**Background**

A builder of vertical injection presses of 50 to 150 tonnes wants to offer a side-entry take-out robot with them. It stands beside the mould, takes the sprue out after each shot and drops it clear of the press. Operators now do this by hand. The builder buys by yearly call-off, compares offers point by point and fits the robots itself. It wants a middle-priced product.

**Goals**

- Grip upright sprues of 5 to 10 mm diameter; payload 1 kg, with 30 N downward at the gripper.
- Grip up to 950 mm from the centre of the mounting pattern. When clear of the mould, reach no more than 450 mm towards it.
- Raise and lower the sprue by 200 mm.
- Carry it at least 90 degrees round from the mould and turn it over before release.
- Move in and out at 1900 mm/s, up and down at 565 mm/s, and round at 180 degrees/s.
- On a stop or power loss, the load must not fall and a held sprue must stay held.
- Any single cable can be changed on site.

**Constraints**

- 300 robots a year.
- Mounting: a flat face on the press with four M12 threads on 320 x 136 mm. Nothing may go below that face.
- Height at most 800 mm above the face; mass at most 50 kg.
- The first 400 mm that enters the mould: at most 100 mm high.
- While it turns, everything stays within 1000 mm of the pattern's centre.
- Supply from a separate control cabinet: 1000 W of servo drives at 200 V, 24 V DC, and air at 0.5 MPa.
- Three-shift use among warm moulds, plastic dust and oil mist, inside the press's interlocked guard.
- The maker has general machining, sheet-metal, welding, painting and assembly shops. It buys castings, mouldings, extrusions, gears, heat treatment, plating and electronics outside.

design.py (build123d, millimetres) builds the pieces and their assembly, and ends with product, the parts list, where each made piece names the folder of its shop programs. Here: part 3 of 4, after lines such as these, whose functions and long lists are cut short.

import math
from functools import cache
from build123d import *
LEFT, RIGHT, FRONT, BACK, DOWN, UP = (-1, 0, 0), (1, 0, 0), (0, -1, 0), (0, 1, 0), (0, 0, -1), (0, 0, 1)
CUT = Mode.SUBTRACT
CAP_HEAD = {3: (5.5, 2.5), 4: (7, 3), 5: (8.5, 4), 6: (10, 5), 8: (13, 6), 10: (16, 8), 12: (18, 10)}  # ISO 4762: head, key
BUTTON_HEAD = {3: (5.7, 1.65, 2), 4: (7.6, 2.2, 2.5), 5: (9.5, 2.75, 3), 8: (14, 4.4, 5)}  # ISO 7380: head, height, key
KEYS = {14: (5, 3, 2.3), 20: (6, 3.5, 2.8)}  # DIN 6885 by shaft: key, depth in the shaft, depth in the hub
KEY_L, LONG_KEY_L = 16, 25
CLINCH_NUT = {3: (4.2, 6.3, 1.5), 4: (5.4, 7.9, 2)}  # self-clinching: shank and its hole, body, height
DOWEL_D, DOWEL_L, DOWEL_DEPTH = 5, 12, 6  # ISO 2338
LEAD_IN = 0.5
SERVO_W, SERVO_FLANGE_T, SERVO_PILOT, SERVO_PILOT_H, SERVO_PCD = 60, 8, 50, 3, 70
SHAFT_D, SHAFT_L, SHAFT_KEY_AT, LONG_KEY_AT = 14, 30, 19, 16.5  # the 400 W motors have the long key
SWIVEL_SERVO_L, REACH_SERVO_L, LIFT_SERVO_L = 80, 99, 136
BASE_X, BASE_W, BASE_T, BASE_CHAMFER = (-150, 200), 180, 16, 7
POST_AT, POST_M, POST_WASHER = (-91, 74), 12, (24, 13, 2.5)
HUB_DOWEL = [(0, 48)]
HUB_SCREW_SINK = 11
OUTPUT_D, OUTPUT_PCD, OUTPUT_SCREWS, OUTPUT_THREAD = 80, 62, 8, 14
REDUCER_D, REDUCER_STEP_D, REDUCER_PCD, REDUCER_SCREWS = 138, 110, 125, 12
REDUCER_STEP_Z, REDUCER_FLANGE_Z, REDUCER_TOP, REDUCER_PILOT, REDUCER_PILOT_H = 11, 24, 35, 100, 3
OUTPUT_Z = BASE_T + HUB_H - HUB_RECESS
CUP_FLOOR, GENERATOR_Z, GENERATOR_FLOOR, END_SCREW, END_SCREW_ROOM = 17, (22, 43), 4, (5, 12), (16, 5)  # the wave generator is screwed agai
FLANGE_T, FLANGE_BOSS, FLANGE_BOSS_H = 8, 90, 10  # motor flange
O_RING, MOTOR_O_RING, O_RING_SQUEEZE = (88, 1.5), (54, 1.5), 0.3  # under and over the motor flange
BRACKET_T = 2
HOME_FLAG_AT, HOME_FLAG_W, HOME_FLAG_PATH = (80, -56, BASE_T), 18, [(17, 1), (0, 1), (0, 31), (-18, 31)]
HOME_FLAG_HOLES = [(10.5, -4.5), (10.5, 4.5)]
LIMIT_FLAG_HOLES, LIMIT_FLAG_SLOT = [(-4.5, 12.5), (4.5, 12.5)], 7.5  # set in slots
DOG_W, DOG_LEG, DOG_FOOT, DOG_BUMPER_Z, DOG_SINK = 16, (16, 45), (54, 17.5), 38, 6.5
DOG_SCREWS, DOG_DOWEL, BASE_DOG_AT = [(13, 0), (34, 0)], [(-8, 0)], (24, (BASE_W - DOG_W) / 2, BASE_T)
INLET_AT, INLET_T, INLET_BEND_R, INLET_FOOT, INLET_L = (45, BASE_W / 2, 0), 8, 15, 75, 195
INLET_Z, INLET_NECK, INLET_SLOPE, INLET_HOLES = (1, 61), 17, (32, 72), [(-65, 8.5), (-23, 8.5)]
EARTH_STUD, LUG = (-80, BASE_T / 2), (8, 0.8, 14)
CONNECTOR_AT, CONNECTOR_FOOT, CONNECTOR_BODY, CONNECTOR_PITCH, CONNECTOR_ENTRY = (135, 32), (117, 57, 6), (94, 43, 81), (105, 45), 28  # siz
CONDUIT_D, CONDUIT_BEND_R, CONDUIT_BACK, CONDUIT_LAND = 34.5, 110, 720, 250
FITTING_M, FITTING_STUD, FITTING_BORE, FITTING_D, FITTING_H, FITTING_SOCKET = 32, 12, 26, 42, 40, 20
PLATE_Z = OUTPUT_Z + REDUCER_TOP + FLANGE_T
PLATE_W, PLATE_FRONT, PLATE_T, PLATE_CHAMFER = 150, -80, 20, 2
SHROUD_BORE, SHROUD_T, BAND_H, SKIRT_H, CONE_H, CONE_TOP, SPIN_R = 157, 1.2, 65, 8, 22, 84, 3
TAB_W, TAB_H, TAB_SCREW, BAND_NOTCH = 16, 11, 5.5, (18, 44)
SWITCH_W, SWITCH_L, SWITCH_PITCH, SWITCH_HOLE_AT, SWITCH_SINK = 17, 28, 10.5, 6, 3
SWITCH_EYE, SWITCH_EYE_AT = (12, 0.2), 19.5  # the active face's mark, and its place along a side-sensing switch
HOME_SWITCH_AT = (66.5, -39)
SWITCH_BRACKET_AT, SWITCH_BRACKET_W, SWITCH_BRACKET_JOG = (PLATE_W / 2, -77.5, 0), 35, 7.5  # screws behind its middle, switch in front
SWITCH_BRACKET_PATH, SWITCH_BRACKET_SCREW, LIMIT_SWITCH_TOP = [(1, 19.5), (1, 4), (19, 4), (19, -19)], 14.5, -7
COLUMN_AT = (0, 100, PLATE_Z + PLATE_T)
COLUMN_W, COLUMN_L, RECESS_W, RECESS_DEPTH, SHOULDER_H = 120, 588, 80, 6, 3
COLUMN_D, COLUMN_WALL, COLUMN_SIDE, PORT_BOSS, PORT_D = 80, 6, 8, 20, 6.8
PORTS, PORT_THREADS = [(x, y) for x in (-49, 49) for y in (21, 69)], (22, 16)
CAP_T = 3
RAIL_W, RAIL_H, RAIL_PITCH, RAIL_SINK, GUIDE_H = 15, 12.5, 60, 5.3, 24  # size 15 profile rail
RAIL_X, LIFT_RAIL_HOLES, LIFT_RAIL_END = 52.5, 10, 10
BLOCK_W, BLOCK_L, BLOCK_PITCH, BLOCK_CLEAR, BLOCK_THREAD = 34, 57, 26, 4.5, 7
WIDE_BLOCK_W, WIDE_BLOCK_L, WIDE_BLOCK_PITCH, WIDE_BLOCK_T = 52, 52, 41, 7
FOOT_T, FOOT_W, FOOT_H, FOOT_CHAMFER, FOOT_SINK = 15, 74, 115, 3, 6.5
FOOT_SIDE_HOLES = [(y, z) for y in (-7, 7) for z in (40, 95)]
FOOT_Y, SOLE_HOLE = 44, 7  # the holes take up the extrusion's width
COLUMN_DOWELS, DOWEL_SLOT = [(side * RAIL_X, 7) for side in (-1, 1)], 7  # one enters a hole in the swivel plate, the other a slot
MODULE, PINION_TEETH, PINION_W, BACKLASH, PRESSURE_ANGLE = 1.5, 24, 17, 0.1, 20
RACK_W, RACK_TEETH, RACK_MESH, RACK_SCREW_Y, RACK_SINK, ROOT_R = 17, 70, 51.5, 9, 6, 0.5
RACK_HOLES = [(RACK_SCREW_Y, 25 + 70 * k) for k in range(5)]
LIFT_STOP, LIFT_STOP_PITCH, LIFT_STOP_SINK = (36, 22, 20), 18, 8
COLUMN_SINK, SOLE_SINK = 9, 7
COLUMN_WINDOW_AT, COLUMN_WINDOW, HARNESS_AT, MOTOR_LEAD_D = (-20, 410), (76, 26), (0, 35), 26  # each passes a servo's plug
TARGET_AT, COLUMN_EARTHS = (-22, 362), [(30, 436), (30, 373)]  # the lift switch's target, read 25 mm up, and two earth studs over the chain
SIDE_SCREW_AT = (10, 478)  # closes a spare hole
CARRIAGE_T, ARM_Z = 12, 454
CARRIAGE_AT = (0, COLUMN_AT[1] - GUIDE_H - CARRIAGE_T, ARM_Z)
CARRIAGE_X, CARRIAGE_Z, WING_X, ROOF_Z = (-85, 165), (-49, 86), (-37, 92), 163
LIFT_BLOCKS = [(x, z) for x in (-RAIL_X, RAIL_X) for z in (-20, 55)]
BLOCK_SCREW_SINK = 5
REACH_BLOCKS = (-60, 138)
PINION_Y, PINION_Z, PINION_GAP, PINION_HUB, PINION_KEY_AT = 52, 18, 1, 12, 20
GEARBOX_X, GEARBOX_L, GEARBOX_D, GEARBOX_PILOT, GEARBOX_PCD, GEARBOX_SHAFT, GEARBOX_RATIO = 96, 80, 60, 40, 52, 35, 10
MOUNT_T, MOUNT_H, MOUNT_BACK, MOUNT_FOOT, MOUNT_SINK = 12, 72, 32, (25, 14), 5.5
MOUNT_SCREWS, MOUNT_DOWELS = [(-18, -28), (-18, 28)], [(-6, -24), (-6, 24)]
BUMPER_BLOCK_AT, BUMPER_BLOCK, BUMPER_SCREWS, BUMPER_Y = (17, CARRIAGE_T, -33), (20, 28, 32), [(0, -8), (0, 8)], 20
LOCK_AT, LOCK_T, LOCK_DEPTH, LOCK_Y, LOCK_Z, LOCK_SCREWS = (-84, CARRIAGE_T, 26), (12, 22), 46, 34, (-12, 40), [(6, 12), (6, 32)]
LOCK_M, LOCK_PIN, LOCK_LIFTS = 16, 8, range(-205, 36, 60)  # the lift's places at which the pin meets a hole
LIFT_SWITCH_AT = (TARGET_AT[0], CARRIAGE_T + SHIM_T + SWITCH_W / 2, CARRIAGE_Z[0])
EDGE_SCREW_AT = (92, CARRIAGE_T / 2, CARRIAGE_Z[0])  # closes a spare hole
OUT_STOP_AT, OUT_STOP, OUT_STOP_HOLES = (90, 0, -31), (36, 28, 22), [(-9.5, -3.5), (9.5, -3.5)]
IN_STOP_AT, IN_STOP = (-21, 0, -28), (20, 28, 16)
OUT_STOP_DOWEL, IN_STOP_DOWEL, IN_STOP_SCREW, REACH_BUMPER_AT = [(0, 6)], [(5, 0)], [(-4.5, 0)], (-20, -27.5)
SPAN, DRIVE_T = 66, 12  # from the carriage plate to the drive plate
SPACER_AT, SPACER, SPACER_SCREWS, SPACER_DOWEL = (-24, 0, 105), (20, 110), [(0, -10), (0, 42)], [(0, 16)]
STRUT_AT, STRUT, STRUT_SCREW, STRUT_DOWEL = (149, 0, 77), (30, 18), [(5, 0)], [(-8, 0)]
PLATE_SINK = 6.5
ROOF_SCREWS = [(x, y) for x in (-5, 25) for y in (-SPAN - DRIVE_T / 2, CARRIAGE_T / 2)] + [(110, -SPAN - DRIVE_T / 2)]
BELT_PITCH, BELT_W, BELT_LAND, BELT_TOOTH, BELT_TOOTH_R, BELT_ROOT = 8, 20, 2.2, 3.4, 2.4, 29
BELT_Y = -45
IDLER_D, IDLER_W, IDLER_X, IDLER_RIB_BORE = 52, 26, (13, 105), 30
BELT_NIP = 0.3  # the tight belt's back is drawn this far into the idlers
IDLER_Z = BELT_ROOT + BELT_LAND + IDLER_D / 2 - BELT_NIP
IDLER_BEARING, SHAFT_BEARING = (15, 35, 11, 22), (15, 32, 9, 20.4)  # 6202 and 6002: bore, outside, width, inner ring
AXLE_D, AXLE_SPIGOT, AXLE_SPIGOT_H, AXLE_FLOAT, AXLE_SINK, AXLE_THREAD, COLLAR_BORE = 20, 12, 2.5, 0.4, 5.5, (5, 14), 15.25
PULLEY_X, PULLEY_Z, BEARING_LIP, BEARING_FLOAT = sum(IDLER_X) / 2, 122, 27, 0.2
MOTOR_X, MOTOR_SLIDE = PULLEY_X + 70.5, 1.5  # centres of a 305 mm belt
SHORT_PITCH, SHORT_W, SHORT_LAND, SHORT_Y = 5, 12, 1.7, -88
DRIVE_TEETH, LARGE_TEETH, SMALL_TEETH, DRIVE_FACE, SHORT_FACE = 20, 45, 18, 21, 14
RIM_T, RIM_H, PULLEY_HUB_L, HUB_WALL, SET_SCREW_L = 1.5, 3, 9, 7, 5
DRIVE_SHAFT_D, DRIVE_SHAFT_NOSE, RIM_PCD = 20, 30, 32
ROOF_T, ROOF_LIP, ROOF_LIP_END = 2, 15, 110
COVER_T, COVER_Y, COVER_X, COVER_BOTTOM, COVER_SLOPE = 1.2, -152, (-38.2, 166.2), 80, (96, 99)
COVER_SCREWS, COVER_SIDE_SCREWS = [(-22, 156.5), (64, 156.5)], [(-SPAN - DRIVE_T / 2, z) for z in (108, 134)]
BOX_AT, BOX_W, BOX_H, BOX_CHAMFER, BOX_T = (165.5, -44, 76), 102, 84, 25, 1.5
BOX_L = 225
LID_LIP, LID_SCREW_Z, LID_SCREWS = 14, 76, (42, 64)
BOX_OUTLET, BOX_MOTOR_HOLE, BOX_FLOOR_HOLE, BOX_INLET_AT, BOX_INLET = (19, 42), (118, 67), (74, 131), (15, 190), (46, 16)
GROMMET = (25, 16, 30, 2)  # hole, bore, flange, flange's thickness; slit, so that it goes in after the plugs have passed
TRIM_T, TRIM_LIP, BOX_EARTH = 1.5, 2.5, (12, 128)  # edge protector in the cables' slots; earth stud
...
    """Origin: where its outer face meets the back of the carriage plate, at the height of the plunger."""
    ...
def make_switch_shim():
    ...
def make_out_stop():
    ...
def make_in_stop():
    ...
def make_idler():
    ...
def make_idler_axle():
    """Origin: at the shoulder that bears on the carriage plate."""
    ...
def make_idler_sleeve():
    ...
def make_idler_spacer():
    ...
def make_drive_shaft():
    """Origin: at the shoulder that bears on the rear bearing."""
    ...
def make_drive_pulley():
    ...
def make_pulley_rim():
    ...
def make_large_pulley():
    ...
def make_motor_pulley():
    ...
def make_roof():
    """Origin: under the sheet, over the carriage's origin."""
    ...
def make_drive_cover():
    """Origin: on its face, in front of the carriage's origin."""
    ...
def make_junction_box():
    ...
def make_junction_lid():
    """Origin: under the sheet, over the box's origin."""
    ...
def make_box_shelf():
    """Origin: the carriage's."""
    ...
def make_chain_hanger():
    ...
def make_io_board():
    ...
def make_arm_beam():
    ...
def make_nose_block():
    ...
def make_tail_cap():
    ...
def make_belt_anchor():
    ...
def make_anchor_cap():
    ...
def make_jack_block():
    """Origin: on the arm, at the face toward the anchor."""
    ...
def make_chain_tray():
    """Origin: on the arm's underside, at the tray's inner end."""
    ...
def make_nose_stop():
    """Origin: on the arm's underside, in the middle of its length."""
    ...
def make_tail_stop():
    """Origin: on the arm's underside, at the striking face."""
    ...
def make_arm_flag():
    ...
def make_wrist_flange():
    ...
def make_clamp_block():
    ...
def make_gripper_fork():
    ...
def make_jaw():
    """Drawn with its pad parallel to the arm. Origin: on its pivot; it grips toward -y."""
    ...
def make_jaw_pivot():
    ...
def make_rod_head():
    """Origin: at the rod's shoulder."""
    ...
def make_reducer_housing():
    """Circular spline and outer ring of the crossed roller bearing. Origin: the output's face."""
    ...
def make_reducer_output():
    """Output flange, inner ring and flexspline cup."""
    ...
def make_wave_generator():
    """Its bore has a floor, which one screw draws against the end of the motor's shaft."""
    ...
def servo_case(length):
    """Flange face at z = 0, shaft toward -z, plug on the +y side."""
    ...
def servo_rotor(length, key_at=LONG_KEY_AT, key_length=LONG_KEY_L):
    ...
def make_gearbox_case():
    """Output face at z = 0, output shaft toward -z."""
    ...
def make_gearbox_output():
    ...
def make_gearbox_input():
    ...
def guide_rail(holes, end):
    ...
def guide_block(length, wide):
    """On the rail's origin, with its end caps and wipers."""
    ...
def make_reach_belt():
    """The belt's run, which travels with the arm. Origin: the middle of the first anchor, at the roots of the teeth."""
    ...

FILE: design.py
def make_belt_loop():
    """The same belt's loop, which stays on the idlers and the drive pulley. Origin: the pulley's axis."""
    tip, idler, r = tip_radius(DRIVE_TEETH, BELT_PITCH), Vector(IDLER_X[1] - PULLEY_X, IDLER_Z - PULLEY_Z), IDLER_D / 2
    leave = math.degrees(math.atan2(idler.Y, idler.X) + math.acos((tip + BELT_LAND + r) / idler.length))
    round_idler = lambda radius, angle: idler + Vector(*polar(radius, angle))
    step = math.degrees(BELT_PITCH / (r + BELT_LAND))
    with BuildPart() as loop:
        with BuildSketch(Plane.XZ):
            with BuildLine():
                for on_pulley, on_idler in ((tip, r + BELT_LAND), (tip + BELT_LAND, r)):
                    ThreePointArc((0, on_pulley), polar(on_pulley, 45), polar(on_pulley, leave))
                    Line(polar(on_pulley, leave), round_idler(on_idler, 180 + leave))
                    ThreePointArc(*[round_idler(on_idler, a) for a in (180 + leave, 225, 270)])
                Line((0, tip), (0, tip + BELT_LAND))
                Line(round_idler(r, 270), round_idler(r + BELT_LAND, 270))
            make_face()
            tooth = r + BELT_LAND + BELT_TOOTH - BELT_TOOTH_R
            with Locations(*[round_idler(tooth, 180 + leave + k * step) for k in range(5)]):
                Circle(BELT_TOOTH_R)
            with Locations(idler - Vector(0, r - BELT_NIP - 0.2)):
                Rectangle(4 * r, r, align=(Align.CENTER, Align.MAX), mode=CUT)
            mirror(about=Plane.YZ)
        extrude(amount=BELT_W / 2, both=True)
    return loop.part


def make_motor_belt():
    """Origin: the large pulley's axis."""
    large, small, centres = tip_radius(LARGE_TEETH, SHORT_PITCH), tip_radius(SMALL_TEETH, SHORT_PITCH), MOTOR_X - PULLEY_X
    leave = math.degrees(math.acos((large - small) / centres))
    with BuildPart() as belt:
        with BuildSketch(Plane.XZ):
            for land, mode in ((SHORT_LAND, Mode.ADD), (0, CUT)):
                with BuildLine():
                    a = ThreePointArc(*[polar(large + land, angle) for angle in (leave, 180, -leave)])
                    b = ThreePointArc(*shifted([polar(small + land, angle) for angle in (leave, 0, -leave)], (centres, 0)))
                    Line(a @ 0, b @ 0)
                    Line(a @ 1, b @ 1)
                make_face(mode=mode)
        extrude(amount=SHORT_W / 2, both=True)
    return belt.part


def chain_link(end):
    """Eye at x = 0, pin at x = LINK_P. The chain bends toward -z until the cheeks meet. An end link has a seat with two inserts."""
    h, w, gap = LINK_H / 2, LINK_W / 2, LINK_PLAY / 2
    wedge, lap = h * math.tan(math.radians(LINK_BEND / 2)), (LINK_CHEEK - LINK_PLAY) / 2
    cheek = [(gap, 0), (gap + wedge, -h), (LINK_P - gap - wedge, -h), (LINK_P - gap, 0), (LINK_P - gap, h - 4), (LINK_P - 3, h - 4), (LINK_P - 3, h), (3, h), (3, h - 4), (gap, h - 4)]
    with BuildPart() as link:
        with BuildSketch(Plane.XZ.offset(w)):
            Polygon(*cheek, align=None)
        extrude(amount=-LINK_CHEEK)
        bore([(LINK_P, -w, 0)], FRONT, 2 * (LINK_EAR + LINK_PLAY), lap + LINK_PLAY)
        bore([(0, LINK_CHEEK - w, 0)], BACK, 2 * (LINK_EAR + LINK_PLAY), lap + LINK_PLAY)
        boss([(0, -w, 0)], BACK, 2 * LINK_EAR, lap)
        boss([(LINK_P, LINK_CHEEK - w, 0)], FRONT, 2 * LINK_EAR, lap)
        bore([(0, -w, 0)], FRONT, LINK_PIN + LINK_PLAY, lap)
        boss([(LINK_P, LINK_CHEEK - lap - w, 0)], FRONT, LINK_PIN, lap)
        for z in (h - 7, 1.5 - h):
            slab((LINK_P / 2 - 4, LINK_P / 2 + 4), (-w, 1 - w), (z, z + 5.5), CUT)  # the cross bars' latches
        mirror(about=Plane.XZ)
        inner = about(LINK_W - 2 * LINK_CHEEK)
        if end:
            slab((5, LINK_P - 5), inner, (LINK_SEAT - LINK_BOSS, LINK_SEAT))
            bore(on_z(LINK_SEAT, LINK_SCREWS), UP, 4, LINK_BOSS)
        else:
            slab((3, LINK_P - 3), inner, (h - LINK_BAR, h))
            slab((6, LINK_P - 6), inner, (-h, LINK_BAR - h))
    return link.part


def proximity_switch(end_on):
    """Cable end at z = 0; the screws go in from -y. It senses through its end, or through its -y side."""
    with BuildPart() as switch:
        slab(about(SWITCH_W), about(SWITCH_W), (0, SWITCH_L))
        fillet(switch.edges().filter_by(Axis.Z), 1)
        holes = [(x, -SWITCH_W / 2, SWITCH_HOLE_AT) for x in SWITCH_HOLES]
        bore(holes, FRONT, 3.2, SWITCH_W)
        bore(holes, FRONT, 5.8, SWITCH_SINK)
        eye, way = ((0, 0, SWITCH_L), UP) if end_on else ((0, -SWITCH_W / 2, SWITCH_EYE_AT), FRONT)
        bore([eye], way, *SWITCH_EYE)
    return switch.part


def table_outline(play=0):
    """Table, front bearing, pinion and rear bearing."""
    face, r = -ACTUATOR[0] - WRIST_GAP, TABLE_D / 2 + play
    return [(0, face), (r, face), (r, -31 - play), (r + 1, -31 - play), (r + 1, play - 25), (9 + play, play - 25), (9 + play, -10 - play), (r - 2, -10 - play), (r - 2, play - 4), (0, play - 4)]


def make_wrist_actuator():
    """Rack and pinion rotary table with its stop screws and reed switches. Origin: on the nose block's face."""
    length, width, height = ACTUATOR
    with BuildPart() as case:
        slab((-length, 0), about(width), about(height))
        chamfer(case.edges().filter_by(Axis.X), 2.5)
        boss([(0, 0, 0)], RIGHT, *ACTUATOR_PILOT)
        for way, screw in ((UP, 17), (DOWN, 6)):
            with BuildSketch(Plane((-13, 6, way[2] * height / 2), z_dir=way)):
                RegularPolygon(7.5, 6)
            extrude(amount=min(screw - 2, 8))
            boss([(-13, 6, way[2] * height / 2)], way, 8, screw)
        for z in REEDS:
            slab(REED_X, (-width / 2 - 3, -width / 2), (z - 2, z + 2))
        revolved(*table_outline(0.05), axis=Axis.X, mode=CUT)
        screw_holes(on_x(-length, ACTUATOR_SCREWS), LEFT, 4, length, ACTUATOR_SINK)
        bore(on_y(-width / 2, THROTTLES), FRONT, 5, 5)
    return case.part


def make_wrist_shaft():
    face = -ACTUATOR[0] - WRIST_GAP
    with BuildPart() as shaft:
        revolved(*table_outline(), axis=Axis.X)
        bore([(face, 0, 0)], LEFT, TABLE_PILOT[0], TABLE_PILOT[1] + 0.5, LEAD_IN)
        bore(on_x(face, ring(TABLE_PCD, 4)), LEFT, 3, TABLE_THREAD)
    return shaft.part


def make_air_elbow(throttle):
    """M5 banjo elbow for 4 mm tube: stud toward -z, tube along +x."""
    d, high = THROTTLE if throttle else ELBOW
    with BuildPart() as elbow:
        boss([(0, 0, 0)], DOWN, 5, 3.5)
        boss([(0, 0, 0)], UP, d, high)
        boss([(0, 0, high / 2)], RIGHT, d - 1.5, high + 2)
        if throttle:
            boss([(0, 0, high)], UP, 3, 3)
            boss([(0, 0, high + 3)], UP, 6, 4)
        bore([(high + 2, 0, high / 2)], RIGHT, 4, high / 2)
    return elbow.part


def make_grip_cylinder():
    """Origin: on its front face, the rod toward -x; a reed switch lies in its groove."""
    length, width, height = CYLINDER
    with BuildPart() as case:
        slab((0, length), about(width), about(height))
        chamfer(case.edges().filter_by(Axis.X), 1)
        for side in (-1, 1):
            slab((12, length - 12), (side * width / 2, side * (width / 2 - 2)), about(3), CUT)
        slab((14, 30), (width / 2 - 2, width / 2 + 1), about(3))
        bore([(0, 0, 0)], LEFT, ROD_D + 0.06, 15)
        bore([(14, 0, 0)], LEFT, CYLINDER_BORE, CYLINDER_STROKE + 8)
        bore(on_x(0, FORK_SCREWS), LEFT, 3, 6)
        bore(on_x(length, CYLINDER_SCREWS), RIGHT, 3, 7)
        for port, way in CYLINDER_PORTS:
            bore([port], way, 5, 4)
    return case.part


def make_grip_rod():
    with BuildPart() as rod:
        boss([(14 + CYLINDER_STROKE, 0, 0)], RIGHT, CYLINDER_BORE - 0.06, 8)
        boss([(-ROD_OUT, 0, 0)], RIGHT, ROD_D, ROD_OUT + 14 + CYLINDER_STROKE)
        boss([(-ROD_OUT, 0, 0)], LEFT, *ROD_THREAD)
        for side in (-1, 1):
            slab((-ROD_OUT, -0.5), (side * ROD_FLATS / 2, side * ROD_D), about(ROD_D), CUT)
    return rod.part


def make_valve_manifold():
    """Two valves with a solenoid at each end, on their base, with push-in fittings toward -x and a silencer."""
    width, length, height = VALVES
    with BuildPart() as valves:
        slab(about(width), about(length), (0, 20))
        for side, rise in ((-1, 0), (1, CHECK_H)):  # the grip valve stands on its check valve
            slab((side * 0.5, side * 15.5), about(length - 6), (20, height - 6 + rise))
            for end in (-1, 1):
                slab((side * 0.5, side * 15.5), (end * 10, end * (length / 2 - 3)), (height - 6 + rise, height + rise))
        slab((0.5, 15.5), (-length / 2 - CHECK_LEDGE, 0), (20, 20 + CHECK_H))
        boss([(8, -length / 2 - CHECK_LEDGE / 2, 20 + CHECK_H)], UP, 5, 2)  # release button
        boss([(-width / 2, y, VALVE_PORT_Z) for y in VALVE_OUTLETS], LEFT, 8, FITTING_L)
        boss([(-width / 2, VALVE_INLET, VALVE_PORT_Z)], LEFT, 11, FITTING_L)
        boss([(0, -length / 2, 10)], FRONT, 11, 16)
        bore(on_z(0, VALVE_SCREWS), DOWN, 4, 9)
    return valves.part


def make_connector():
    """Surface-mounting housing with four modules and an entry at each end."""
    (long, wide, t), (length, width, high) = CONNECTOR_FOOT, CONNECTOR_BODY
    with BuildPart() as housing:
        for size, height in (((long, wide), t), ((length, wide), 2 * CONNECTOR_ENTRY), ((length, width), high)):
            with BuildSketch(Plane.YZ):
                RectangleRounded(*size, 4)
            extrude(amount=-height)
        with BuildSketch(Plane.YZ.offset(-high)), GridLocations(15, 0, 4, 1):
            Rectangle(14, 34)
        extrude(amount=12, mode=CUT)
        screw_holes(on_x(-t, grid(*CONNECTOR_PITCH)), LEFT, 5, t)
        for way, m in ((BACK, FITTING_M), (FRONT, 16)):
            bore([(-CONNECTOR_ENTRY, way[1] * length / 2, 0)], way, m, FITTING_STUD + 3)
    return housing.part


# ---- Standard parts
def hex_socket(z, key, depth):
    with BuildSketch(Plane.XY.offset(z), mode=Mode.PRIVATE) as socket:
        RegularPolygon(key / 2, 6, major_radius=False)
    extrude(socket.sketch, -depth, mode=CUT)


@cache
def cap_screw(m, length):
    r, key, tip = CAP_HEAD[m][0] / 2, CAP_HEAD[m][1], min(0.12 * m, 0.6)
    with BuildPart() as screw:
        revolved((0, -length), (m / 2 - tip, -length), (m / 2, tip - length), (m / 2, 0), (r, 0), (r, 0.9 * m), (r - 0.1 * m, m), (0, m))
        hex_socket(m, key, 0.55 * m)
    return screw.part


@cache
def button_screw(m, length):
    (head, high, key), tip = BUTTON_HEAD[m], min(0.12 * m, 0.6)
    with BuildPart() as screw:
        revolved((0, -length), (m / 2 - tip, -length), (m / 2, tip - length), (m / 2, 0), (head / 2, 0), (head / 2, 0.15 * high), (0.45 * head, 0.4 * high), (0.33 * head, 0.8 * high), (0.21 * head, high), (0, high))
        hex_socket(high, key, 0.6 * high)
    return screw.part


@cache
def set_screw(m, length):
    with BuildPart() as screw:
        revolved((0, -length), (0.38 * m, -length), (m / 2, 0.12 * m - length), (m / 2, 0), (0, 0))
        hex_socket(0, m / 2, m / 2)
    return screw.part


@cache
def hex_nut(m, across, high):
    with BuildPart() as nut:
        with BuildSketch():
            RegularPolygon(across / 2, 6, major_radius=False)
            Circle(m / 2, mode=CUT)
        extrude(amount=high)
    return nut.part


@cache
def clinch_nut(m):
    shank, body, high = CLINCH_NUT[m]
    with BuildPart() as nut:
        revolved((m / 2, -0.9), (shank / 2, -0.9), (shank / 2, 0), (body / 2, 0), (body / 2, high), (m / 2, high))
    return nut.part


@cache
def dowel(d, length):
    with BuildPart() as pin:
        boss([(0, 0, 0)], UP, d, length)
        chamfer(pin.edges().filter_by(GeomType.CIRCLE), d / 10)
    return pin.part


@cache
def tube(outside, inside, length):
    """Washers, standoffs and the rings of bearings."""
    with BuildPart() as part:
        boss([(0, 0, 0)], UP, outside, length)
        bore([(0, 0, 0)], DOWN, inside, length)
    return part.part


def inner_ring(bearing):
    return tube(bearing[3], bearing[0], bearing[2])


def outer_ring(bearing):
    return tube(bearing[1], bearing[3] + 0.6, bearing[2])


@cache
def parallel_key(shaft, length=KEY_L):
    """As it lies in a shaft along z."""
    key, depth, _ = KEYS[shaft]
    with BuildPart() as part:
        with BuildSketch(Plane.YZ.offset(shaft / 2 - depth)):
            SlotOverall(length, key, rotation=90)
        extrude(amount=key)
    return part.part


@cache
def bumper(size):
    d, high, m, stud = size
    with BuildPart() as part:
        revolved((0, -stud), (m / 2, -stud), (m / 2, 0), (d / 2, 0), (d / 2, 0.3 * high), (0.36 * d, high), (0, high))
    return part.part


def o_ring(size):
    with BuildPart() as part:
        Torus(sum(size) / 2, size[1] / 2)
    return part.part


def edge_trim(slot, wall):
    """A strip of U-section round a slot that runs along y, in a wall from z = 0 up."""
    with BuildPart() as part:
        for z, height, more, mode in ((-TRIM_T, TRIM_T, TRIM_LIP, Mode.ADD), (0, wall, 0, Mode.ADD), (wall, TRIM_T, TRIM_LIP, Mode.ADD), (-TRIM_T, wall + 2 * TRIM_T, -TRIM_T, CUT)):
            with BuildSketch(Plane.XY.offset(z)):
                SlotOverall(slot[0] + 2 * more, slot[1] + 2 * more, rotation=90)
            extrude(amount=height, mode=mode)
    return part.part


def make_grommet():
    hole, inside, outside, lip = (v / 2 for v in GROMMET)
    with BuildPart() as part:
        revolved((inside, -2 * lip), (outside, -2 * lip), (outside, 0), (hole, 0), (hole, BOX_T), (outside, BOX_T), (outside, BOX_T + 2 * lip), (inside, BOX_T + 2 * lip))
    return part.part


def make_cable_gland():
    with BuildPart() as gland:
        revolved((4.2, -8), (8, -8), (8, 0), (7.6, 0), (7.6, 5.5), (10.6, 5.5), (10.6, 19), (7.6, 25), (4.2, 25))
        with BuildSketch():
            RegularPolygon(9.5, 6, major_radius=False)
            Circle(4.2, mode=CUT)
        extrude(amount=3.5)
    return gland.part


def make_earth_lug():
    """Ring terminal; its barrel points along +y."""
    ring_d, t, length = LUG
    with BuildPart() as lug:
        boss([(0, 0, 0)], UP, ring_d, t)
        slab(about(4), (0, length), (0, t))
        boss([(0, length, 2)], FRONT, 4, length / 2)
        bore([(0, 0, t)], UP, 4.3, t)
    return lug.part


def make_conduit_fitting():
    with BuildPart() as fitting:
        boss([(0, 0, 0)], DOWN, FITTING_M, FITTING_STUD)
        with BuildSketch():
            RegularPolygon(FITTING_D / 2, 6)
        extrude(amount=10)
        boss([(0, 0, 10)], UP, FITTING_D, FITTING_H - 10)
        bore([(0, 0, -FITTING_STUD)], DOWN, FITTING_BORE, FITTING_STUD + FITTING_H, 1)
        bore([(0, 0, FITTING_H)], UP, CONDUIT_D + 0.2, FITTING_SOCKET, LEAD_IN)
    return fitting.part


def make_index_plunger():
    """Drawn back and resting in its notch, the pin's end flush with the thread's. Origin: under the collar."""
    with BuildPart() as plunger:
        boss([(0, 0, 0)], DOWN, LOCK_M, LOCK_T[1])
        with BuildSketch():
            RegularPolygon(9.5, 6, major_radius=False)
        extrude(amount=8)
        boss([(0, 0, 8)], UP, 14, 10)
        boss([(0, 0, 18)], UP, 25, 18)
    return plunger.part


def make_tie_mount():
    length, width, high = TIE_MOUNT
    with BuildPart() as mount:
        slab(about(length), about(width), (0, high))
        screw_holes([(0, 0, high)], UP, 4, high)
    return mount.part


# ---- Frames of the links, and places of the pieces that others are fixed to
BASE, PLATE, COLUMN, CARRIAGE, ARM, HAND = Pos(), Pos(0, 0, PLATE_Z), Pos(COLUMN_AT), Pos(CARRIAGE_AT), Pos(ARM_AT), Pos(HAND_AT)
REDUCER = Pos(0, 0, OUTPUT_Z)
SWIVEL_SERVO = PLATE * Pos(0, 0, FLANGE_BOSS_H)
INLET = Pos(INLET_AT)
CONNECTOR = INLET * Pos(0, *CONNECTOR_AT)
CONNECTOR_GLAND, CONNECTOR_FITTING = (CONNECTOR * facing((-CONNECTOR_ENTRY, way[1] * CONNECTOR_BODY[0] / 2, 0), way, RIGHT) for way in (FRONT, BACK))
COLUMN_FITTING = COLUMN * facing(*on_y(COLUMN_D, [HARNESS_AT]), BACK, RIGHT)

DOGS, POSTS = [PLATE * PLATE_DOG, BASE_DOG], [Pos(*POST_AT, BASE_T), PLATE * facing((*PLATE_POST_AT, 0), DOWN)]
SWITCH_BRACKET = PLATE * Pos(SWITCH_BRACKET_AT)
FEET = [COLUMN * Pos(side * COLUMN_W / 2, FOOT_Y, 0) * Rot(0, 0, 90 - 90 * side) for side in (-1, 1)]
GEARBOX = CARRIAGE * facing((GEARBOX_X, PINION_Y, PINION_Z), RIGHT, BACK)
LIFT_SERVO = GEARBOX * Pos(0, 0, GEARBOX_L) * Rot(0, 0, -90)
PINION = GEARBOX * Pos(0, 0, COLUMN_W / 2 + PINION_GAP - GEARBOX_X)
AXLES = [CARRIAGE * facing((x, 0, z), FRONT, RIGHT) for x, z in IDLERS]
ROLLERS = [axle * Pos(0, 0, -BELT_Y - IDLER_W / 2) for axle in AXLES]
IDLER_BEARINGS = [roller * Pos(0, 0, z) for roller in ROLLERS for z in (0, IDLER_W - IDLER_BEARING[2])]
DRIVE_SHAFT = CARRIAGE * facing((PULLEY_X, 0, PULLEY_Z), FRONT, UP)
SHAFT_BEARINGS = [DRIVE_SHAFT * Pos(0, 0, z) for z in (-SHAFT_BEARING[2], SPAN)]
DRIVE_PULLEY = DRIVE_SHAFT * Pos(0, 0, -BELT_Y - DRIVE_FACE / 2)
LARGE_PULLEY = DRIVE_SHAFT * Pos(0, 0, -SHORT_Y + SHORT_FACE / 2) * Rot(180, 0, 0)
REACH_SERVO = CARRIAGE * facing((MOTOR_X, -SPAN, PULLEY_Z), BACK, LEFT)
MOTOR_PULLEY = REACH_SERVO * Pos(0, 0, SHORT_Y + SPAN + SHORT_FACE / 2) * Rot(180, 0, 0)
BOX = CARRIAGE * Pos(BOX_AT)
BUMPER_HOLDER = CARRIAGE * Pos(BUMPER_BLOCK_AT)
LOCK_BRACKET = CARRIAGE * Pos(LOCK_AT)
ANCHORS = [ARM * Pos(x, 0, ARM_H / 2) for x in ANCHOR_X]
JACK_BLOCK = ARM * Pos(JACK_X, 0, ARM_H / 2) * Rot(0, 0, 180)
TRAY, NOSE_BLOCK_STOP, TAIL_BLOCK_STOP = (ARM * Pos(x, 0, -ARM_H / 2) for x in (TRAY_X, NOSE_STOP_X, TAIL_STOP_X))
WRIST_DRIVE = ARM * Pos(-NOSE_T, 0, 0)
CLAMP_BLOCK, FORK = HAND * Pos(CLAMP_X, 0, 0), HAND * Pos(FORK_X, 0, 0)
JAW_SIDES = [FORK, FORK * Rot(180, 0, 0)]
JAWS = [side * Pos(PIVOT_X, PIVOT_Y, 0) * Rot(0, 0, -JAW_OPEN) for side in JAW_SIDES]
TOGGLES = [side * Pos(ROD_PIN, 0, TOGGLE_PLAY / 2) * Rot(0, 0, math.degrees(math.atan2(TAIL_PIN[1], TAIL_PIN[0] - ROD_PIN))) for side in JAW_SIDES]
LIMIT_SWITCH = SWITCH_BRACKET * facing(LIMIT_SWITCH_AT, DOWN, FRONT)  # end-on, over the limit flag
SWITCHES = [  # side-sensing: swivel home, the swivel's other limit, lift home, arm clear of the mould
    PLATE * facing((*HOME_SWITCH_AT, -SWITCH_W / 2), FRONT, RIGHT),
    BASE_DOG * facing((DOG_SWITCH_X, 0, DOG_FOOT[1] + SWITCH_W / 2), LEFT, BACK),
    CARRIAGE * facing(LIFT_SWITCH_AT, UP, LEFT),
    CARRIAGE * facing(shifted([REACH_SWITCH_AT], (SWITCH_L, 0, 0))[0], LEFT, UP),
]
EARTH_LUGS = [facing(*on_y(BASE_W / 2, [EARTH_STUD]), BACK, UP), *[COLUMN * facing(p, BACK, DOWN) for p in on_y(COLUMN_D, COLUMN_EARTHS)], BOX * Pos(*BOX_EARTH, BOX_T)]
GROMMETS = [BOX * facing(*on_y(0, [BOX_OUTLET]), BACK), BOX * facing(*on_x(0, [BOX_MOTOR_HOLE]), RIGHT), BOX * facing(*on_z(0, [BOX_FLOOR_HOLE]), UP)]
THROTTLE_ELBOWS = [WRIST_DRIVE * facing(p, FRONT, RIGHT) for p in on_y(-ACTUATOR[1] / 2, THROTTLES)]
GRIP_ELBOWS = [FORK * facing(port, way, RIGHT) * Rot(0, 0, turn) for (port, way), turn in zip(CYLINDER_PORTS, (ELBOW_TURN, 0))]


def reach_pins(reach):
    return chain_pins(REACH_LINKS, REACH_BEND_R, REACH_CHAIN_END - reach)


def lift_pins(lift):
    return chain_pins(LIFT_LINKS, LIFT_BEND_R, LIFT_CHAIN_END - lift)


REACH_CHAIN = chain_places(CARRIAGE * Pos(REACH_CHAIN_AT), reach_pins(0))
LIFT_CHAIN = chain_places(facing(LIFT_CHAIN_AT, LEFT, DOWN), lift_pins(0))
CHAIN_ENDS = [LIFT_CHAIN[0], LIFT_CHAIN[-1], REACH_CHAIN[0], REACH_CHAIN[-1]]


def at(frames, points, way):
    """Places for fasteners whose heads face along way."""
    return [frame * facing(p, way) for frame in (frames if isinstance(frames, list) else [frames]) for p in points]


def switch_screws(*switches):
    return at(list(switches), [(x, SWITCH_SINK - SWITCH_W / 2, SWITCH_HOLE_AT) for x in SWITCH_HOLES], FRONT)


def chain_screws(number):
    return at(CHAIN_ENDS[number], on_z(LINK_SEAT + BRACKET_T, LINK_SCREWS), UP)


def hub_screw(frame, shaft, z):
    key, depth, _ = KEYS[shaft]
    return at(frame, [(shaft / 2 - depth + key + SET_SCREW_L, 0, z)], RIGHT)


# ---- Fasteners, by what they hold: the piece, the link that carries it, and its places.
# Set screws, bumpers, the index plunger, the rod head and the screws of drives, guides, stops and jaw pivots go in with medium thread locker.
FASTENERS = {
    "hub dowel": ("Dowel 5x12", "base", at(BASE, on_z(BASE_T - DOWEL_DEPTH, HUB_DOWEL), UP)),
    "hub": ("Screw M10x25", "base", at(BASE, on_z(HUB_SCREW_SINK, ring(OUTPUT_PCD, OUTPUT_SCREWS)), DOWN)),
    "stop post": ("Stop post", "base", at(POSTS[0], [(0, 0, POST_WASHER[2])], UP)),
    "plate post": ("Stop post", "column", at(POSTS[1], [(0, 0, POST_WASHER[2])], UP)),
    "base dog dowel": ("Dowel 5x12", "base", at(DOGS[1], on_z(-DOWEL_DEPTH, DOG_DOWEL), UP)),
    "base dog": ("Screw M6x25", "base", at(DOGS[1], on_z(DOG_FOOT[1] - DOG_SINK, DOG_SCREWS), UP)),
    "base dog bumper": ("Arm bumper", "base", at(DOGS[1], [(0, 0, DOG_BUMPER_Z)], RIGHT)),
    "dog switch": ("Screw M3x20", "base", switch_screws(SWITCHES[1])),
    "home flag": ("Button screw M4x8", "base", at(Pos(HOME_FLAG_AT), on_z(BRACKET_T, HOME_FLAG_HOLES), UP)),
    "limit flag": ("Screw M3x8", "base", at(LIMIT_FLAG, on_z(BRACKET_T, LIMIT_FLAG_HOLES), UP)),
    "connector bracket": ("Screw M8x20", "base", at(INLET, on_y(INLET_T, INLET_HOLES), BACK)),
    "base earth": ("Button screw M4x8", "base", at(EARTH_LUGS[0], [(0, 0, LUG[1])], UP)),
    "connector": ("Screw M5x16", "base", at(INLET, on_x(-CONNECTOR_FOOT[2], CONNECTOR_SCREWS), LEFT)),
    "gland": ("Cable gland", "base", [CONNECTOR_GLAND]),
    "connector fitting": ("Conduit fitting", "base", [CONNECTOR_FITTING]),
    "wave generator": ("Screw M5x12", "swivel rotor", at(REDUCER, [(0, 0, SHAFT_END_Z - GENERATOR_FLOOR)], DOWN)),
    "reducer": ("Screw M6x45", "column", at(REDUCER, on_z(REDUCER_STEP_Z, ring(REDUCER_PCD, REDUCER_SCREWS)), DOWN)),
    "swivel motor": ("Screw M5x16", "column", at(SWIVEL_SERVO, on_z(SERVO_FLANGE_T, ring(SERVO_PCD, 4)), UP)),
    "shroud": ("Button screw M4x8", "column", [PLATE * facing((way[0] * (SHROUD_BORE / 2 + SHROUD_T), 0, PLATE_T - TAB_SCREW), way) for way in (LEFT, RIGHT)]),
    "dog dowel": ("Dowel 5x12", "column", at(DOGS[0], on_z(-DOWEL_DEPTH, DOG_DOWEL), UP)),
    "dog": ("Screw M6x25", "column", at(DOGS[0], on_z(DOG_FOOT[1] - DOG_SINK, DOG_SCREWS), UP)),
    "dog bumper": ("Arm bumper", "column", at(DOGS[0], [(0, 0, DOG_BUMPER_Z)], RIGHT)),
    "home switch": ("Screw M3x20", "column", switch_screws(SWITCHES[0])),
    "switch bracket": ("Screw M3x8", "column", at(SWITCH_BRACKET, on_x(BRACKET_T, SWITCH_BRACKET_HOLES), RIGHT)),
    "limit switch nuts": ("Clinch nut M3", "column", at(SWITCH_BRACKET, on_x(SWITCH_BRACKET_PATH[-1][0] - BRACKET_T / 2, LIMIT_SWITCH_SCREWS), LEFT)),
    "limit switch": ("Screw M3x20", "column", switch_screws(LIMIT_SWITCH)),
    "column dowels": ("Dowel 5x12", "column", at(COLUMN, on_z(DOWEL_DEPTH, COLUMN_DOWELS), DOWN)),
    "column": ("Screw M8x30", "column", at(COLUMN, on_z(COLUMN_SINK - PLATE_T, PORTS), DOWN)),
    "foot soles": ("Screw M6x25", "column", at(COLUMN, on_z(SOLE_SINK - PLATE_T, FOOT_SCREWS), DOWN)),
    "feet": ("Screw M6x16", "column", at(FEET, on_x(FOOT_T - FOOT_SINK, FOOT_SIDE_HOLES), RIGHT)),
    "lift rails": ("Screw M4x16", "column", at(COLUMN, on_y(RAIL_SINK - RAIL_H, LIFT_RAIL_SCREWS), FRONT)),
    "rack": ("Screw M4x20", "column", at(COLUMN * Pos(RACK_AT), on_x(RACK_W - RACK_SINK, RACK_HOLES), RIGHT)),
    "lift stops": ("Screw M6x20", "column", at(COLUMN, on_y(RECESS_DEPTH - LIFT_STOP[1] + LIFT_STOP_SINK, LIFT_STOP_SCREWS), FRONT)),
    "switch target": ("Screw M8x10", "column", at(COLUMN, on_y(RECESS_DEPTH, [TARGET_AT]), FRONT)),
    "side screw": ("Screw M4x6", "column", at(COLUMN, on_x(-COLUMN_W / 2, [SIDE_SCREW_AT]), LEFT)),
    "column earths": ("Button screw M4x6", "column", at(EARTH_LUGS[1:3], [(0, 0, LUG[1])], UP)),
    "column cap": ("Button screw M8x16", "column", at(COLUMN, on_z(COLUMN_L + CAP_T, PORTS), UP)),
    "column fitting": ("Conduit fitting", "column", [COLUMN_FITTING]),
    "chain bracket": ("Button screw M4x8", "column", at(COLUMN * Pos(CHAIN_BRACKET_AT), [(x, BRACKET_T, 0) for x in CHAIN_BRACKET_HOLES], BACK)),
    "lift chain start": ("Button screw M4x8", "column", chain_screws(0)),
    "lift blocks": ("Screw M4x12", "carriage", at(CARRIAGE, on_y(BLOCK_SCREW_SINK, LIFT_BLOCK_SCREWS), FRONT)),
    "reach blocks": ("Screw M4x16", "carriage", at(CARRIAGE, on_y(-WIDE_BLOCK_T, REACH_BLOCK_SCREWS), FRONT)),
    "mount dowels": ("Dowel 5x16", "carriage", at(CARRIAGE * Pos(MOUNT_AT), on_y(DOWEL_DEPTH, MOUNT_DOWELS), FRONT)),
    "gearbox mount": ("Screw M6x25", "carriage", at(CARRIAGE, on_y(0, shifted(MOUNT_SCREWS, MOUNT_AT[::2])), FRONT)),
    "gearbox": ("Screw M5x16", "carriage", at(GEARBOX, on_z(MOUNT_SINK - MOUNT_T, ring(GEARBOX_PCD, 4)), DOWN)),
    "lift motor": ("Screw M5x16", "carriage", at(LIFT_SERVO, on_z(SERVO_FLANGE_T, ring(SERVO_PCD, 4)), UP)),
    "bumper block": ("Screw M6x20", "carriage", at(BUMPER_HOLDER, on_y(-CARRIAGE_T, BUMPER_SCREWS), FRONT)),
    "lift bumpers": ("Lift bumper", "carriage", [BUMPER_HOLDER * facing((0, BUMPER_Y, way[2] * BUMPER_BLOCK[2] / 2), way) for way in (DOWN, UP)]),
    "lock bracket": ("Screw M6x25", "carriage", at(CARRIAGE, on_y(0, shifted(LOCK_SCREWS, LOCK_AT[::2])), FRONT)),
    "lock plunger": ("Index plunger", "carriage", at(LOCK_BRACKET, [(0, LOCK_Y, 0)], LEFT)),
    "edge screw": ("Screw M4x6", "carriage", at(CARRIAGE, [EDGE_SCREW_AT], DOWN)),
    "carriage switches": ("Screw M3x25", "carriage", switch_screws(*SWITCHES[2:])),
    "stop dowels": ("Dowel 5x12", "carriage", at(CARRIAGE, on_y(DOWEL_DEPTH, STOP_PINS), FRONT)),
    "out stop": ("Screw M6x40", "carriage", at(CARRIAGE * Pos(OUT_STOP_AT), on_y(-OUT_STOP[1], OUT_STOP_HOLES), FRONT)),
    "in stop": ("Screw M6x16", "carriage", at(CARRIAGE * Pos(IN_STOP_AT), on_y(CARRIAGE_T - PLATE_SINK, IN_STOP_SCREW), BACK)),
    "out bumper": ("Arm bumper", "carriage", at(CARRIAGE * Pos(OUT_STOP_AT), [OUT_BUMPER_AT], RIGHT)),
    "in bumper": ("Arm bumper", "carriage", at(CARRIAGE * Pos(IN_STOP_AT), [IN_BUMPER_AT], LEFT)),
    "rear dowels": ("Dowel 5x12", "carriage", at(CARRIAGE, on_y(DOWEL_DEPTH, SPACER_PINS), FRONT)),
    "front dowels": ("Dowel 5x12", "carriage", at(CARRIAGE, on_y(DOWEL_DEPTH - SPAN, SPACER_PINS), FRONT)),
    "spacers": ("Screw M6x16", "carriage", at(CARRIAGE, on_y(CARRIAGE_T - PLATE_SINK, SPACER_BOLTS), BACK)),
    "axles": ("Screw M5x16", "carriage", at(CARRIAGE, on_y(CARRIAGE_T - AXLE_SINK, IDLERS), BACK)),
    "drive plate": ("Screw M6x16", "carriage", at(CARRIAGE, on_y(PLATE_SINK - SPAN - DRIVE_T, SPACER_BOLTS), FRONT)),
    "axle noses": ("Screw M5x16", "carriage", at(CARRIAGE, on_y(AXLE_SINK - SPAN - DRIVE_T, IDLERS), FRONT)),
    "motor washers": ("Washer M4", "carriage", at(REACH_SERVO, on_z(SERVO_FLANGE_T, ring(SERVO_PCD, 4)), UP)),
    "reach motor": ("Screw M4x20", "carriage", at(REACH_SERVO, on_z(SERVO_FLANGE_T + 0.8, ring(SERVO_PCD, 4)), UP)),
    "roof": ("Button screw M4x10", "carriage", at(CARRIAGE, on_z(ROOF_Z + ROOF_T, ROOF_SCREWS), UP)),
    "cover nuts": ("Clinch nut M4", "carriage", at(CARRIAGE, on_y(COVER_Y + COVER_T + ROOF_T, COVER_SCREWS), BACK)),
    "cover": ("Button screw M4x8", "carriage", at(CARRIAGE, on_y(COVER_Y, COVER_SCREWS), FRONT) + [place for x, way in zip(COVER_X, (LEFT, RIGHT)) for place in at(CARRIAGE, on_x(x, COVER_SIDE_SCREWS), way)]),
    "shelf": ("Screw M5x12", "carriage", at(CARRIAGE, on_y(AXLE_SINK, SHELF_SCREWS), FRONT)),
    "box": ("Button screw M4x6", "carriage", at(BOX, on_z(BOX_T, BOX_SCREWS), UP)),
    "box earth": ("Button screw M4x8", "carriage", at(BOX, on_z(0, [BOX_EARTH]), DOWN)),
    "box earth nut": ("Nut M4", "carriage", at(EARTH_LUGS[3], [(0, 0, LUG[1])], UP)),
    "hanger nuts": ("Clinch nut M4", "carriage", at(CARRIAGE * Pos(HANGER_AT), on_z(-BRACKET_T, HANGER_HOLES), DOWN)),
    "hanger": ("Button screw M4x6", "carriage", at(BOX, on_z(BOX_T, HANGER_SCREWS), UP)),
    "valves": ("Button screw M4x8", "carriage", at(BOX, on_z(0, shifted(VALVE_SCREWS, VALVES_AT)), DOWN)),
    "standoffs": ("Standoff", "carriage", at(BOX, on_z(0, shifted(BOARD_HOLES, BOARD_AT)), UP)),
    "board": ("Button screw M3x6", "carriage", at(BOX, on_z(STANDOFF[1] + BOARD[2], shifted(BOARD_HOLES, BOARD_AT)), UP)),
    "lid nuts": ("Clinch nut M3", "carriage", [BOX * facing((x, y, LID_SCREW_Z), way) for y, way in ((BOX_T, BACK), (BOX_L - BOX_T, FRONT)) for x in LID_SCREWS]),
    "lid": ("Button screw M3x6", "carriage", [BOX * facing((x, y, LID_SCREW_Z), way) for y, way in ((-BOX_T, FRONT), (BOX_L + BOX_T, BACK)) for x in LID_SCREWS]),
    "lift chain end": ("Button screw M4x8", "carriage", chain_screws(1)),
    "reach chain start": ("Button screw M4x8", "carriage", chain_screws(2)),
    "pinion": ("Set screw M4x5", "pinion", hub_screw(PINION, SHAFT_D, PINION_W + 5)),
    "drive pulley": ("Set screw M4x5", "drive shaft", hub_screw(DRIVE_PULLEY, DRIVE_SHAFT_D, HUB_SCREW_Z)),
    "pulley rim": ("Button screw M3x6", "drive shaft", at(DRIVE_PULLEY, on_z(DRIVE_FACE + RIM_T, RIM_SCREWS), UP)),
    "large pulley": ("Set screw M4x5", "drive shaft", hub_screw(LARGE_PULLEY, SHAFT_D, HUB_SCREW_Z)),
    "motor pulley": ("Set screw M4x5", "reach rotor", hub_screw(MOTOR_PULLEY, SHAFT_D, HUB_SCREW_Z)),
    "arm rail": ("Screw M4x16", "arm", at(ARM, on_y(ARM_BACK + RAIL_H - RAIL_SINK, ARM_RAIL_SCREWS), BACK)),
    "anchor caps": ("Screw M4x16", "arm", at(ANCHORS, on_z(ANCHOR_H + ANCHOR_CAP_T, ANCHOR_CAP_SCREWS), UP)),
    "anchors": ("Screw M4x25", "arm", at(ANCHORS, on_z(ANCHOR_H + ANCHOR_CAP_T, ANCHOR_SLOTS), UP)),
    "jack block": ("Screw M4x12", "arm", at(ARM, on_z(ARM_H / 2 + JACK_FLOOR, JACK_FIXINGS), UP)),
    "jack nuts": ("Nut M4", "arm", at(JACK_BLOCK, [(JACK_EAR, side * JACK_SCREW_Y, JACK_SCREW_Z) for side in (-1, 1)], RIGHT)),
    "jack screws": ("Screw M4x16", "arm", at(JACK_BLOCK, [(JACK_SCREW_L - JACK_GAP, side * JACK_SCREW_Y, JACK_SCREW_Z) for side in (-1, 1)], RIGHT)),
    "arm flag": ("Button screw M4x8", "arm", at(ARM, on_z(ARM_H / 2 + ARM_FLAG_T, shifted(ARM_FLAG_HOLES, (ARM_FLAG_X, 0))), UP)),
    "tie mount": ("Screw M4x12", "arm", at(ARM, on_z(ARM_H / 2 + TIE_MOUNT[2], [TIE_MOUNT_AT]), UP)),
    "tray": ("Screw M4x8", "arm", at(TRAY, on_z(-TRAY_T, TRAY_SCREWS), DOWN)),
    "reach chain end": ("Button screw M4x8", "arm", chain_screws(3)),
    "nose stop": ("Screw M4x25", "arm", at(NOSE_BLOCK_STOP, on_z(-NOSE_STOP[2], NOSE_STOP_HOLES), DOWN)),
    "tail stop": ("Button screw M4x12", "arm", at(TAIL_BLOCK_STOP, on_z(-TAIL_FOOT[2], TAIL_STOP_HOLES), DOWN)),
    "nose dowels": ("Dowel 5x12", "arm", at(NOSE_BLOCK_STOP, on_z(-DOWEL_DEPTH, NOSE_STOP_DOWELS), UP)),
    "tail dowels": ("Dowel 5x12", "arm", at(TAIL_BLOCK_STOP, on_z(-DOWEL_DEPTH, TAIL_STOP_DOWELS), UP)),
    "nose block": ("Screw M4x16", "arm", at(ARM, on_z(ARM_H / 2, NOSE_SCREWS), UP)),
    "tail cap": ("Screw M3x8", "arm", at(ARM, on_z(TAIL_SCREW_SINK - ARM_H / 2, TAIL_SCREW), DOWN)),
    "actuator": ("Screw M4x35", "arm", at(WRIST_DRIVE, on_x(ACTUATOR_SINK - ACTUATOR[0], ACTUATOR_SCREWS), LEFT)),
    "throttles": ("Throttle elbow", "arm", THROTTLE_ELBOWS),
    "wrist flange": ("Screw M3x12", "hand", at(HAND, on_x(WRIST_SINK - WRIST_T, ring(TABLE_PCD, 4)), LEFT)),
    "clamp": ("Screw M3x20", "hand", at(CLAMP_BLOCK, on_z(-CLAMP[2] / 2, CLAMP_SCREWS), DOWN)),
    "cylinder": ("Screw M3x35", "hand", at(CLAMP_BLOCK, on_x(0, CYLINDER_SCREWS), RIGHT)),
    "fork": ("Screw M3x12", "hand", at(FORK, on_x(-FORK_ROOT, FORK_SCREWS), LEFT)),
    "pivots": ("Screw M3x8", "hand", at(JAW_SIDES, [(PIVOT_X, side * PIVOT_Y, FORK_H / 2) for side in (-1, 1)], UP)),
    "grip elbows": ("Air elbow", "hand", GRIP_ELBOWS),
    "rod pin": ("Pin 3x10", "rod", at(FORK, [(ROD_PIN, 0, -PIN_L / 2)], UP)),
    "jaw pin 1": ("Pin 3x10", "jaw 1", at(JAWS[0], [(*JAW_TAIL, -PIN_L / 2)], UP)),
    "jaw pin 2": ("Pin 3x10", "jaw 2", at(JAWS[1], [(*JAW_TAIL, -PIN_L / 2)], UP)),
}


def fitted(piece, shape):
    """Every copy of one kind of fastener."""
    return [place * shape for name, _, places in FASTENERS.values() if name == piece for place in places]


def copies(*uses):
    """The names of the fasteners of those uses."""
    counts, names = {}, {}
    for use, (piece, _, places) in FASTENERS.items():
        first = counts.get(piece, 0)
        counts[piece] = first + len(places)
        names[use] = [f"{piece}-{first + k + 1}" for k in range(len(places))]
    return [name for use in uses for name in names[use]]


def several(places, shape):
    return [place * shape for place in places]


if __name__ == "__main__":
    assembly = Compound(children=[
        BASE * make_base_plate(),  # Base plate-1
        Pos(0, 0, BASE_T) * make_hub(),  # Hub-1
        *several(POSTS, tube(*POST_WASHER)),  # Washer M12
        Pos(HOME_FLAG_AT) * make_home_flag(),  # Home flag-1
        LIMIT_FLAG * make_limit_flag(),  # Limit flag-1
        INLET * make_connector_bracket(),  # Connector bracket-1
        CONNECTOR * make_connector(),  # Connector-1
        *several(EARTH_LUGS, make_earth_lug()),  # Earth lug
        REDUCER * make_reducer_output(),  # Reducer output-1
        REDUCER * make_reducer_housing(),  # Reducer housing-1
        REDUCER * make_wave_generator(),  # Wave generator-1
        REDUCER * Pos(0, 0, REDUCER_TOP + REDUCER_PILOT_H + (O_RING_SQUEEZE - O_RING[1]) / 2) * o_ring(O_RING),  # O-ring-1
        SWIVEL_SERVO * Pos(0, 0, (O_RING_SQUEEZE - MOTOR_O_RING[1]) / 2) * o_ring(MOTOR_O_RING),  # Motor O-ring-1
        REDUCER * Pos(0, 0, REDUCER_TOP) * make_motor_flange(),  # Motor flange-1
        SWIVEL_SERVO * servo_case(SWIVEL_SERVO_L),  # Swivel motor-1
        SWIVEL_SERVO * servo_rotor(SWIVEL_SERVO_L, SHAFT_KEY_AT, KEY_L),  # Swivel motor rotor-1
        PLATE * make_swivel_plate(),  # Swivel plate-1
        *several(DOGS, make_stop_dog()),  # Stop dog
        PLATE * Pos(0, 0, PLATE_T) * make_shroud_band(),  # Shroud band-1
        PLATE * Pos(0, 0, PLATE_T + BAND_H) * make_shroud_cap(),  # Shroud cap-1
        SWITCH_BRACKET * make_switch_bracket(),  # Switch bracket-1
        *several(SWITCHES, proximity_switch(end_on=False)),  # Proximity switch
        LIMIT_SWITCH * proximity_switch(end_on=True),  # End-on proximity switch-1
        *several([switch * Pos(0, SWITCH_W / 2, 0) for switch in SWITCHES[2:]], make_switch_shim()),  # Switch shim
        COLUMN * make_column(),  # Column-1
        COLUMN * facing(*on_y(COLUMN_D, [COLUMN_WINDOW_AT]), FRONT, RIGHT) * edge_trim(COLUMN_WINDOW, COLUMN_WALL),  # Column trim-1
        *several(FEET, make_column_foot()),  # Column foot
        COLUMN * Pos(0, 0, COLUMN_L) * make_column_cap(),  # Column cap-1
        *several([COLUMN * Pos(x, 0, LIFT_RAIL_Z) for x in (-RAIL_X, RAIL_X)], guide_rail(LIFT_RAIL_HOLES, LIFT_RAIL_END)),  # Lift rail
        COLUMN * Pos(RACK_AT) * make_rack(),  # Rack-1

        *several([COLUMN * Pos(p) for p in on_y(RECESS_DEPTH, LIFT_STOPS)], make_lift_stop()),  # Lift stop
        COLUMN * Pos(CHAIN_BRACKET_AT) * make_chain_bracket(),  # Chain bracket-1
        *several([CARRIAGE * Pos(p) for p in on_y(CARRIAGE_T + GUIDE_H, LIFT_BLOCKS)], guide_block(BLOCK_L, wide=False)),  # Lift block
        CARRIAGE * make_carriage_plate(),  # Carriage plate-1
        CARRIAGE * Pos(MOUNT_AT) * make_gearbox_mount(),  # Gearbox mount-1
        GEARBOX * make_gearbox_case(),  # Gearbox-1
        GEARBOX * make_gearbox_output(),  # Gearbox output-1
        GEARBOX * Rot(0, 0, -90) * make_gearbox_input(),  # Gearbox input-1
        PINION * make_pinion(),  # Pinion-1
        LIFT_SERVO * servo_case(LIFT_SERVO_L),  # Lift motor-1
        LIFT_SERVO * servo_rotor(LIFT_SERVO_L),  # Lift motor rotor-1
        BUMPER_HOLDER * make_bumper_block(),  # Bumper block-1
        LOCK_BRACKET * make_lock_bracket(),  # Lock bracket-1
        CARRIAGE * Pos(OUT_STOP_AT) * make_out_stop(),  # Out stop-1
        CARRIAGE * Pos(IN_STOP_AT) * make_in_stop(),  # In stop-1
        *several([CARRIAGE * Pos(x, -GUIDE_H, 0) * Rot(0, 90, 180) for x in REACH_BLOCKS], guide_block(WIDE_BLOCK_L, wide=True)),  # Reach block
        CARRIAGE * Pos(SPACER_AT) * make_spacer(),  # Spacer-1
        CARRIAGE * Pos(STRUT_AT) * make_strut(),  # Strut-1
        CARRIAGE * Pos(0, -SPAN, 0) * make_drive_plate(),  # Drive plate-1
        *several(AXLES, make_idler_axle()),  # Idler axle
        *several(ROLLERS, make_idler()),  # Idler
        *several([roller * Pos(0, 0, IDLER_W) for roller in ROLLERS], make_idler_sleeve()),  # Idler sleeve
        *several([roller * Pos(0, 0, IDLER_BEARING[2]) for roller in ROLLERS], make_idler_spacer()),  # Idler spacer
        *several(IDLER_BEARINGS, inner_ring(IDLER_BEARING)),  # Idler bearing inner
        *several(IDLER_BEARINGS, outer_ring(IDLER_BEARING)),  # Idler bearing outer
        DRIVE_SHAFT * make_drive_shaft(),  # Drive shaft-1
        *several(SHAFT_BEARINGS, inner_ring(SHAFT_BEARING)),  # Shaft bearing inner
        *several(SHAFT_BEARINGS, outer_ring(SHAFT_BEARING)),  # Shaft bearing outer
        DRIVE_PULLEY * make_drive_pulley(),  # Drive pulley-1
        DRIVE_PULLEY * Pos(0, 0, DRIVE_FACE) * make_pulley_rim(),  # Pulley rim-1
        LARGE_PULLEY * make_large_pulley(),  # Large pulley-1
        MOTOR_PULLEY * make_motor_pulley(),  # Motor pulley-1
        REACH_SERVO * servo_case(REACH_SERVO_L),  # Reach motor-1
        REACH_SERVO * servo_rotor(REACH_SERVO_L),  # Reach motor rotor-1
        *several([SWIVEL_SERVO * Pos(0, 0, -SHAFT_KEY_AT), DRIVE_SHAFT * Pos(0, 0, LARGE_KEY_AT)], parallel_key(SHAFT_D)),  # Key 5
        DRIVE_SHAFT * Pos(0, 0, DRIVE_KEY_AT) * parallel_key(DRIVE_SHAFT_D),  # Key 6-1
        *several([LIFT_SERVO * Pos(0, 0, -LONG_KEY_AT), GEARBOX * Pos(0, 0, -PINION_KEY_AT), REACH_SERVO * Pos(0, 0, -LONG_KEY_AT)], parallel_key(SHAFT_D, LONG_KEY_L)),  # Long key
        CARRIAGE * Pos(PULLEY_X, SHORT_Y, PULLEY_Z) * make_motor_belt(),  # Motor belt-1
        CARRIAGE * Pos(PULLEY_X, BELT_Y, PULLEY_Z) * make_belt_loop(),  # Reach belt loop-1
        CARRIAGE * Pos(0, 0, ROOF_Z) * make_roof(),  # Roof-1
        CARRIAGE * Pos(0, COVER_Y, 0) * make_drive_cover(),  # Drive cover-1
        CARRIAGE * make_box_shelf(),  # Box shelf-1
        BOX * make_junction_box(),  # Junction box-1
        BOX * Pos(0, 0, BOX_H) * make_junction_lid(),  # Junction lid-1
        *several(GROMMETS, make_grommet()),  # Grommet
        BOX * Pos(BOX_INLET_AT) * edge_trim(BOX_INLET, BOX_T),  # Box trim-1
        BOX * Pos(*VALVES_AT, BOX_T) * make_valve_manifold(),  # Valve manifold-1
        BOX * Pos(*BOARD_AT, STANDOFF[1]) * make_io_board(),  # IO board-1
        CARRIAGE * Pos(HANGER_AT) * make_chain_hanger(),  # Chain hanger-1
        *several(CHAIN_ENDS, chain_link(end=True)),  # Chain end
        *several(LIFT_CHAIN[1:-1] + REACH_CHAIN[1:-1], chain_link(end=False)),  # Chain link
        ARM * make_arm_beam(),  # Arm beam-1
        ARM * Pos(ARM_RAIL_X, ARM_BACK, 0) * Rot(0, 90, 180) * guide_rail(ARM_RAIL_HOLES, ARM_RAIL_END),  # Arm rail-1
        *several(ANCHORS, make_belt_anchor()),  # Belt anchor
        *several([anchor * Pos(0, 0, ANCHOR_H) for anchor in ANCHORS], make_anchor_cap()),  # Anchor cap
        JACK_BLOCK * make_jack_block(),  # Jack block-1
        ANCHORS[0] * Pos(0, 0, ANCHOR_H) * make_reach_belt(),  # Reach belt-1
        TRAY * make_chain_tray(),  # Chain tray-1
        NOSE_BLOCK_STOP * make_nose_stop(),  # Nose stop-1
        TAIL_BLOCK_STOP * make_tail_stop(),  # Tail stop-1
        ARM * Pos(ARM_FLAG_X, 0, ARM_H / 2) * make_arm_flag(),  # Arm flag-1
        ARM * Pos(*TIE_MOUNT_AT, ARM_H / 2) * make_tie_mount(),  # Tie mount-1
        ARM * make_nose_block(),  # Nose block-1
        ARM * Pos(ARM_L, 0, 0) * make_tail_cap(),  # Tail cap-1
        WRIST_DRIVE * make_wrist_actuator(),  # Wrist actuator-1
        WRIST_DRIVE * make_wrist_shaft(),  # Wrist actuator shaft-1
        HAND * make_wrist_flange(),  # Wrist flange-1
        CLAMP_BLOCK * make_clamp_block(),  # Clamp block-1
        FORK * make_grip_cylinder(),  # Grip cylinder-1
        FORK * make_grip_rod(),  # Grip cylinder rod-1
        FORK * make_gripper_fork(),  # Gripper fork-1
        FORK * Pos(-ROD_OUT, 0, 0) * make_rod_head(),  # Rod head-1
        *several(JAWS, make_jaw()),  # Jaw
        *several([jaw * Pos(0, 0, -FORK_GAP / 2) for jaw in JAWS], make_jaw_pivot()),  # Jaw pivot
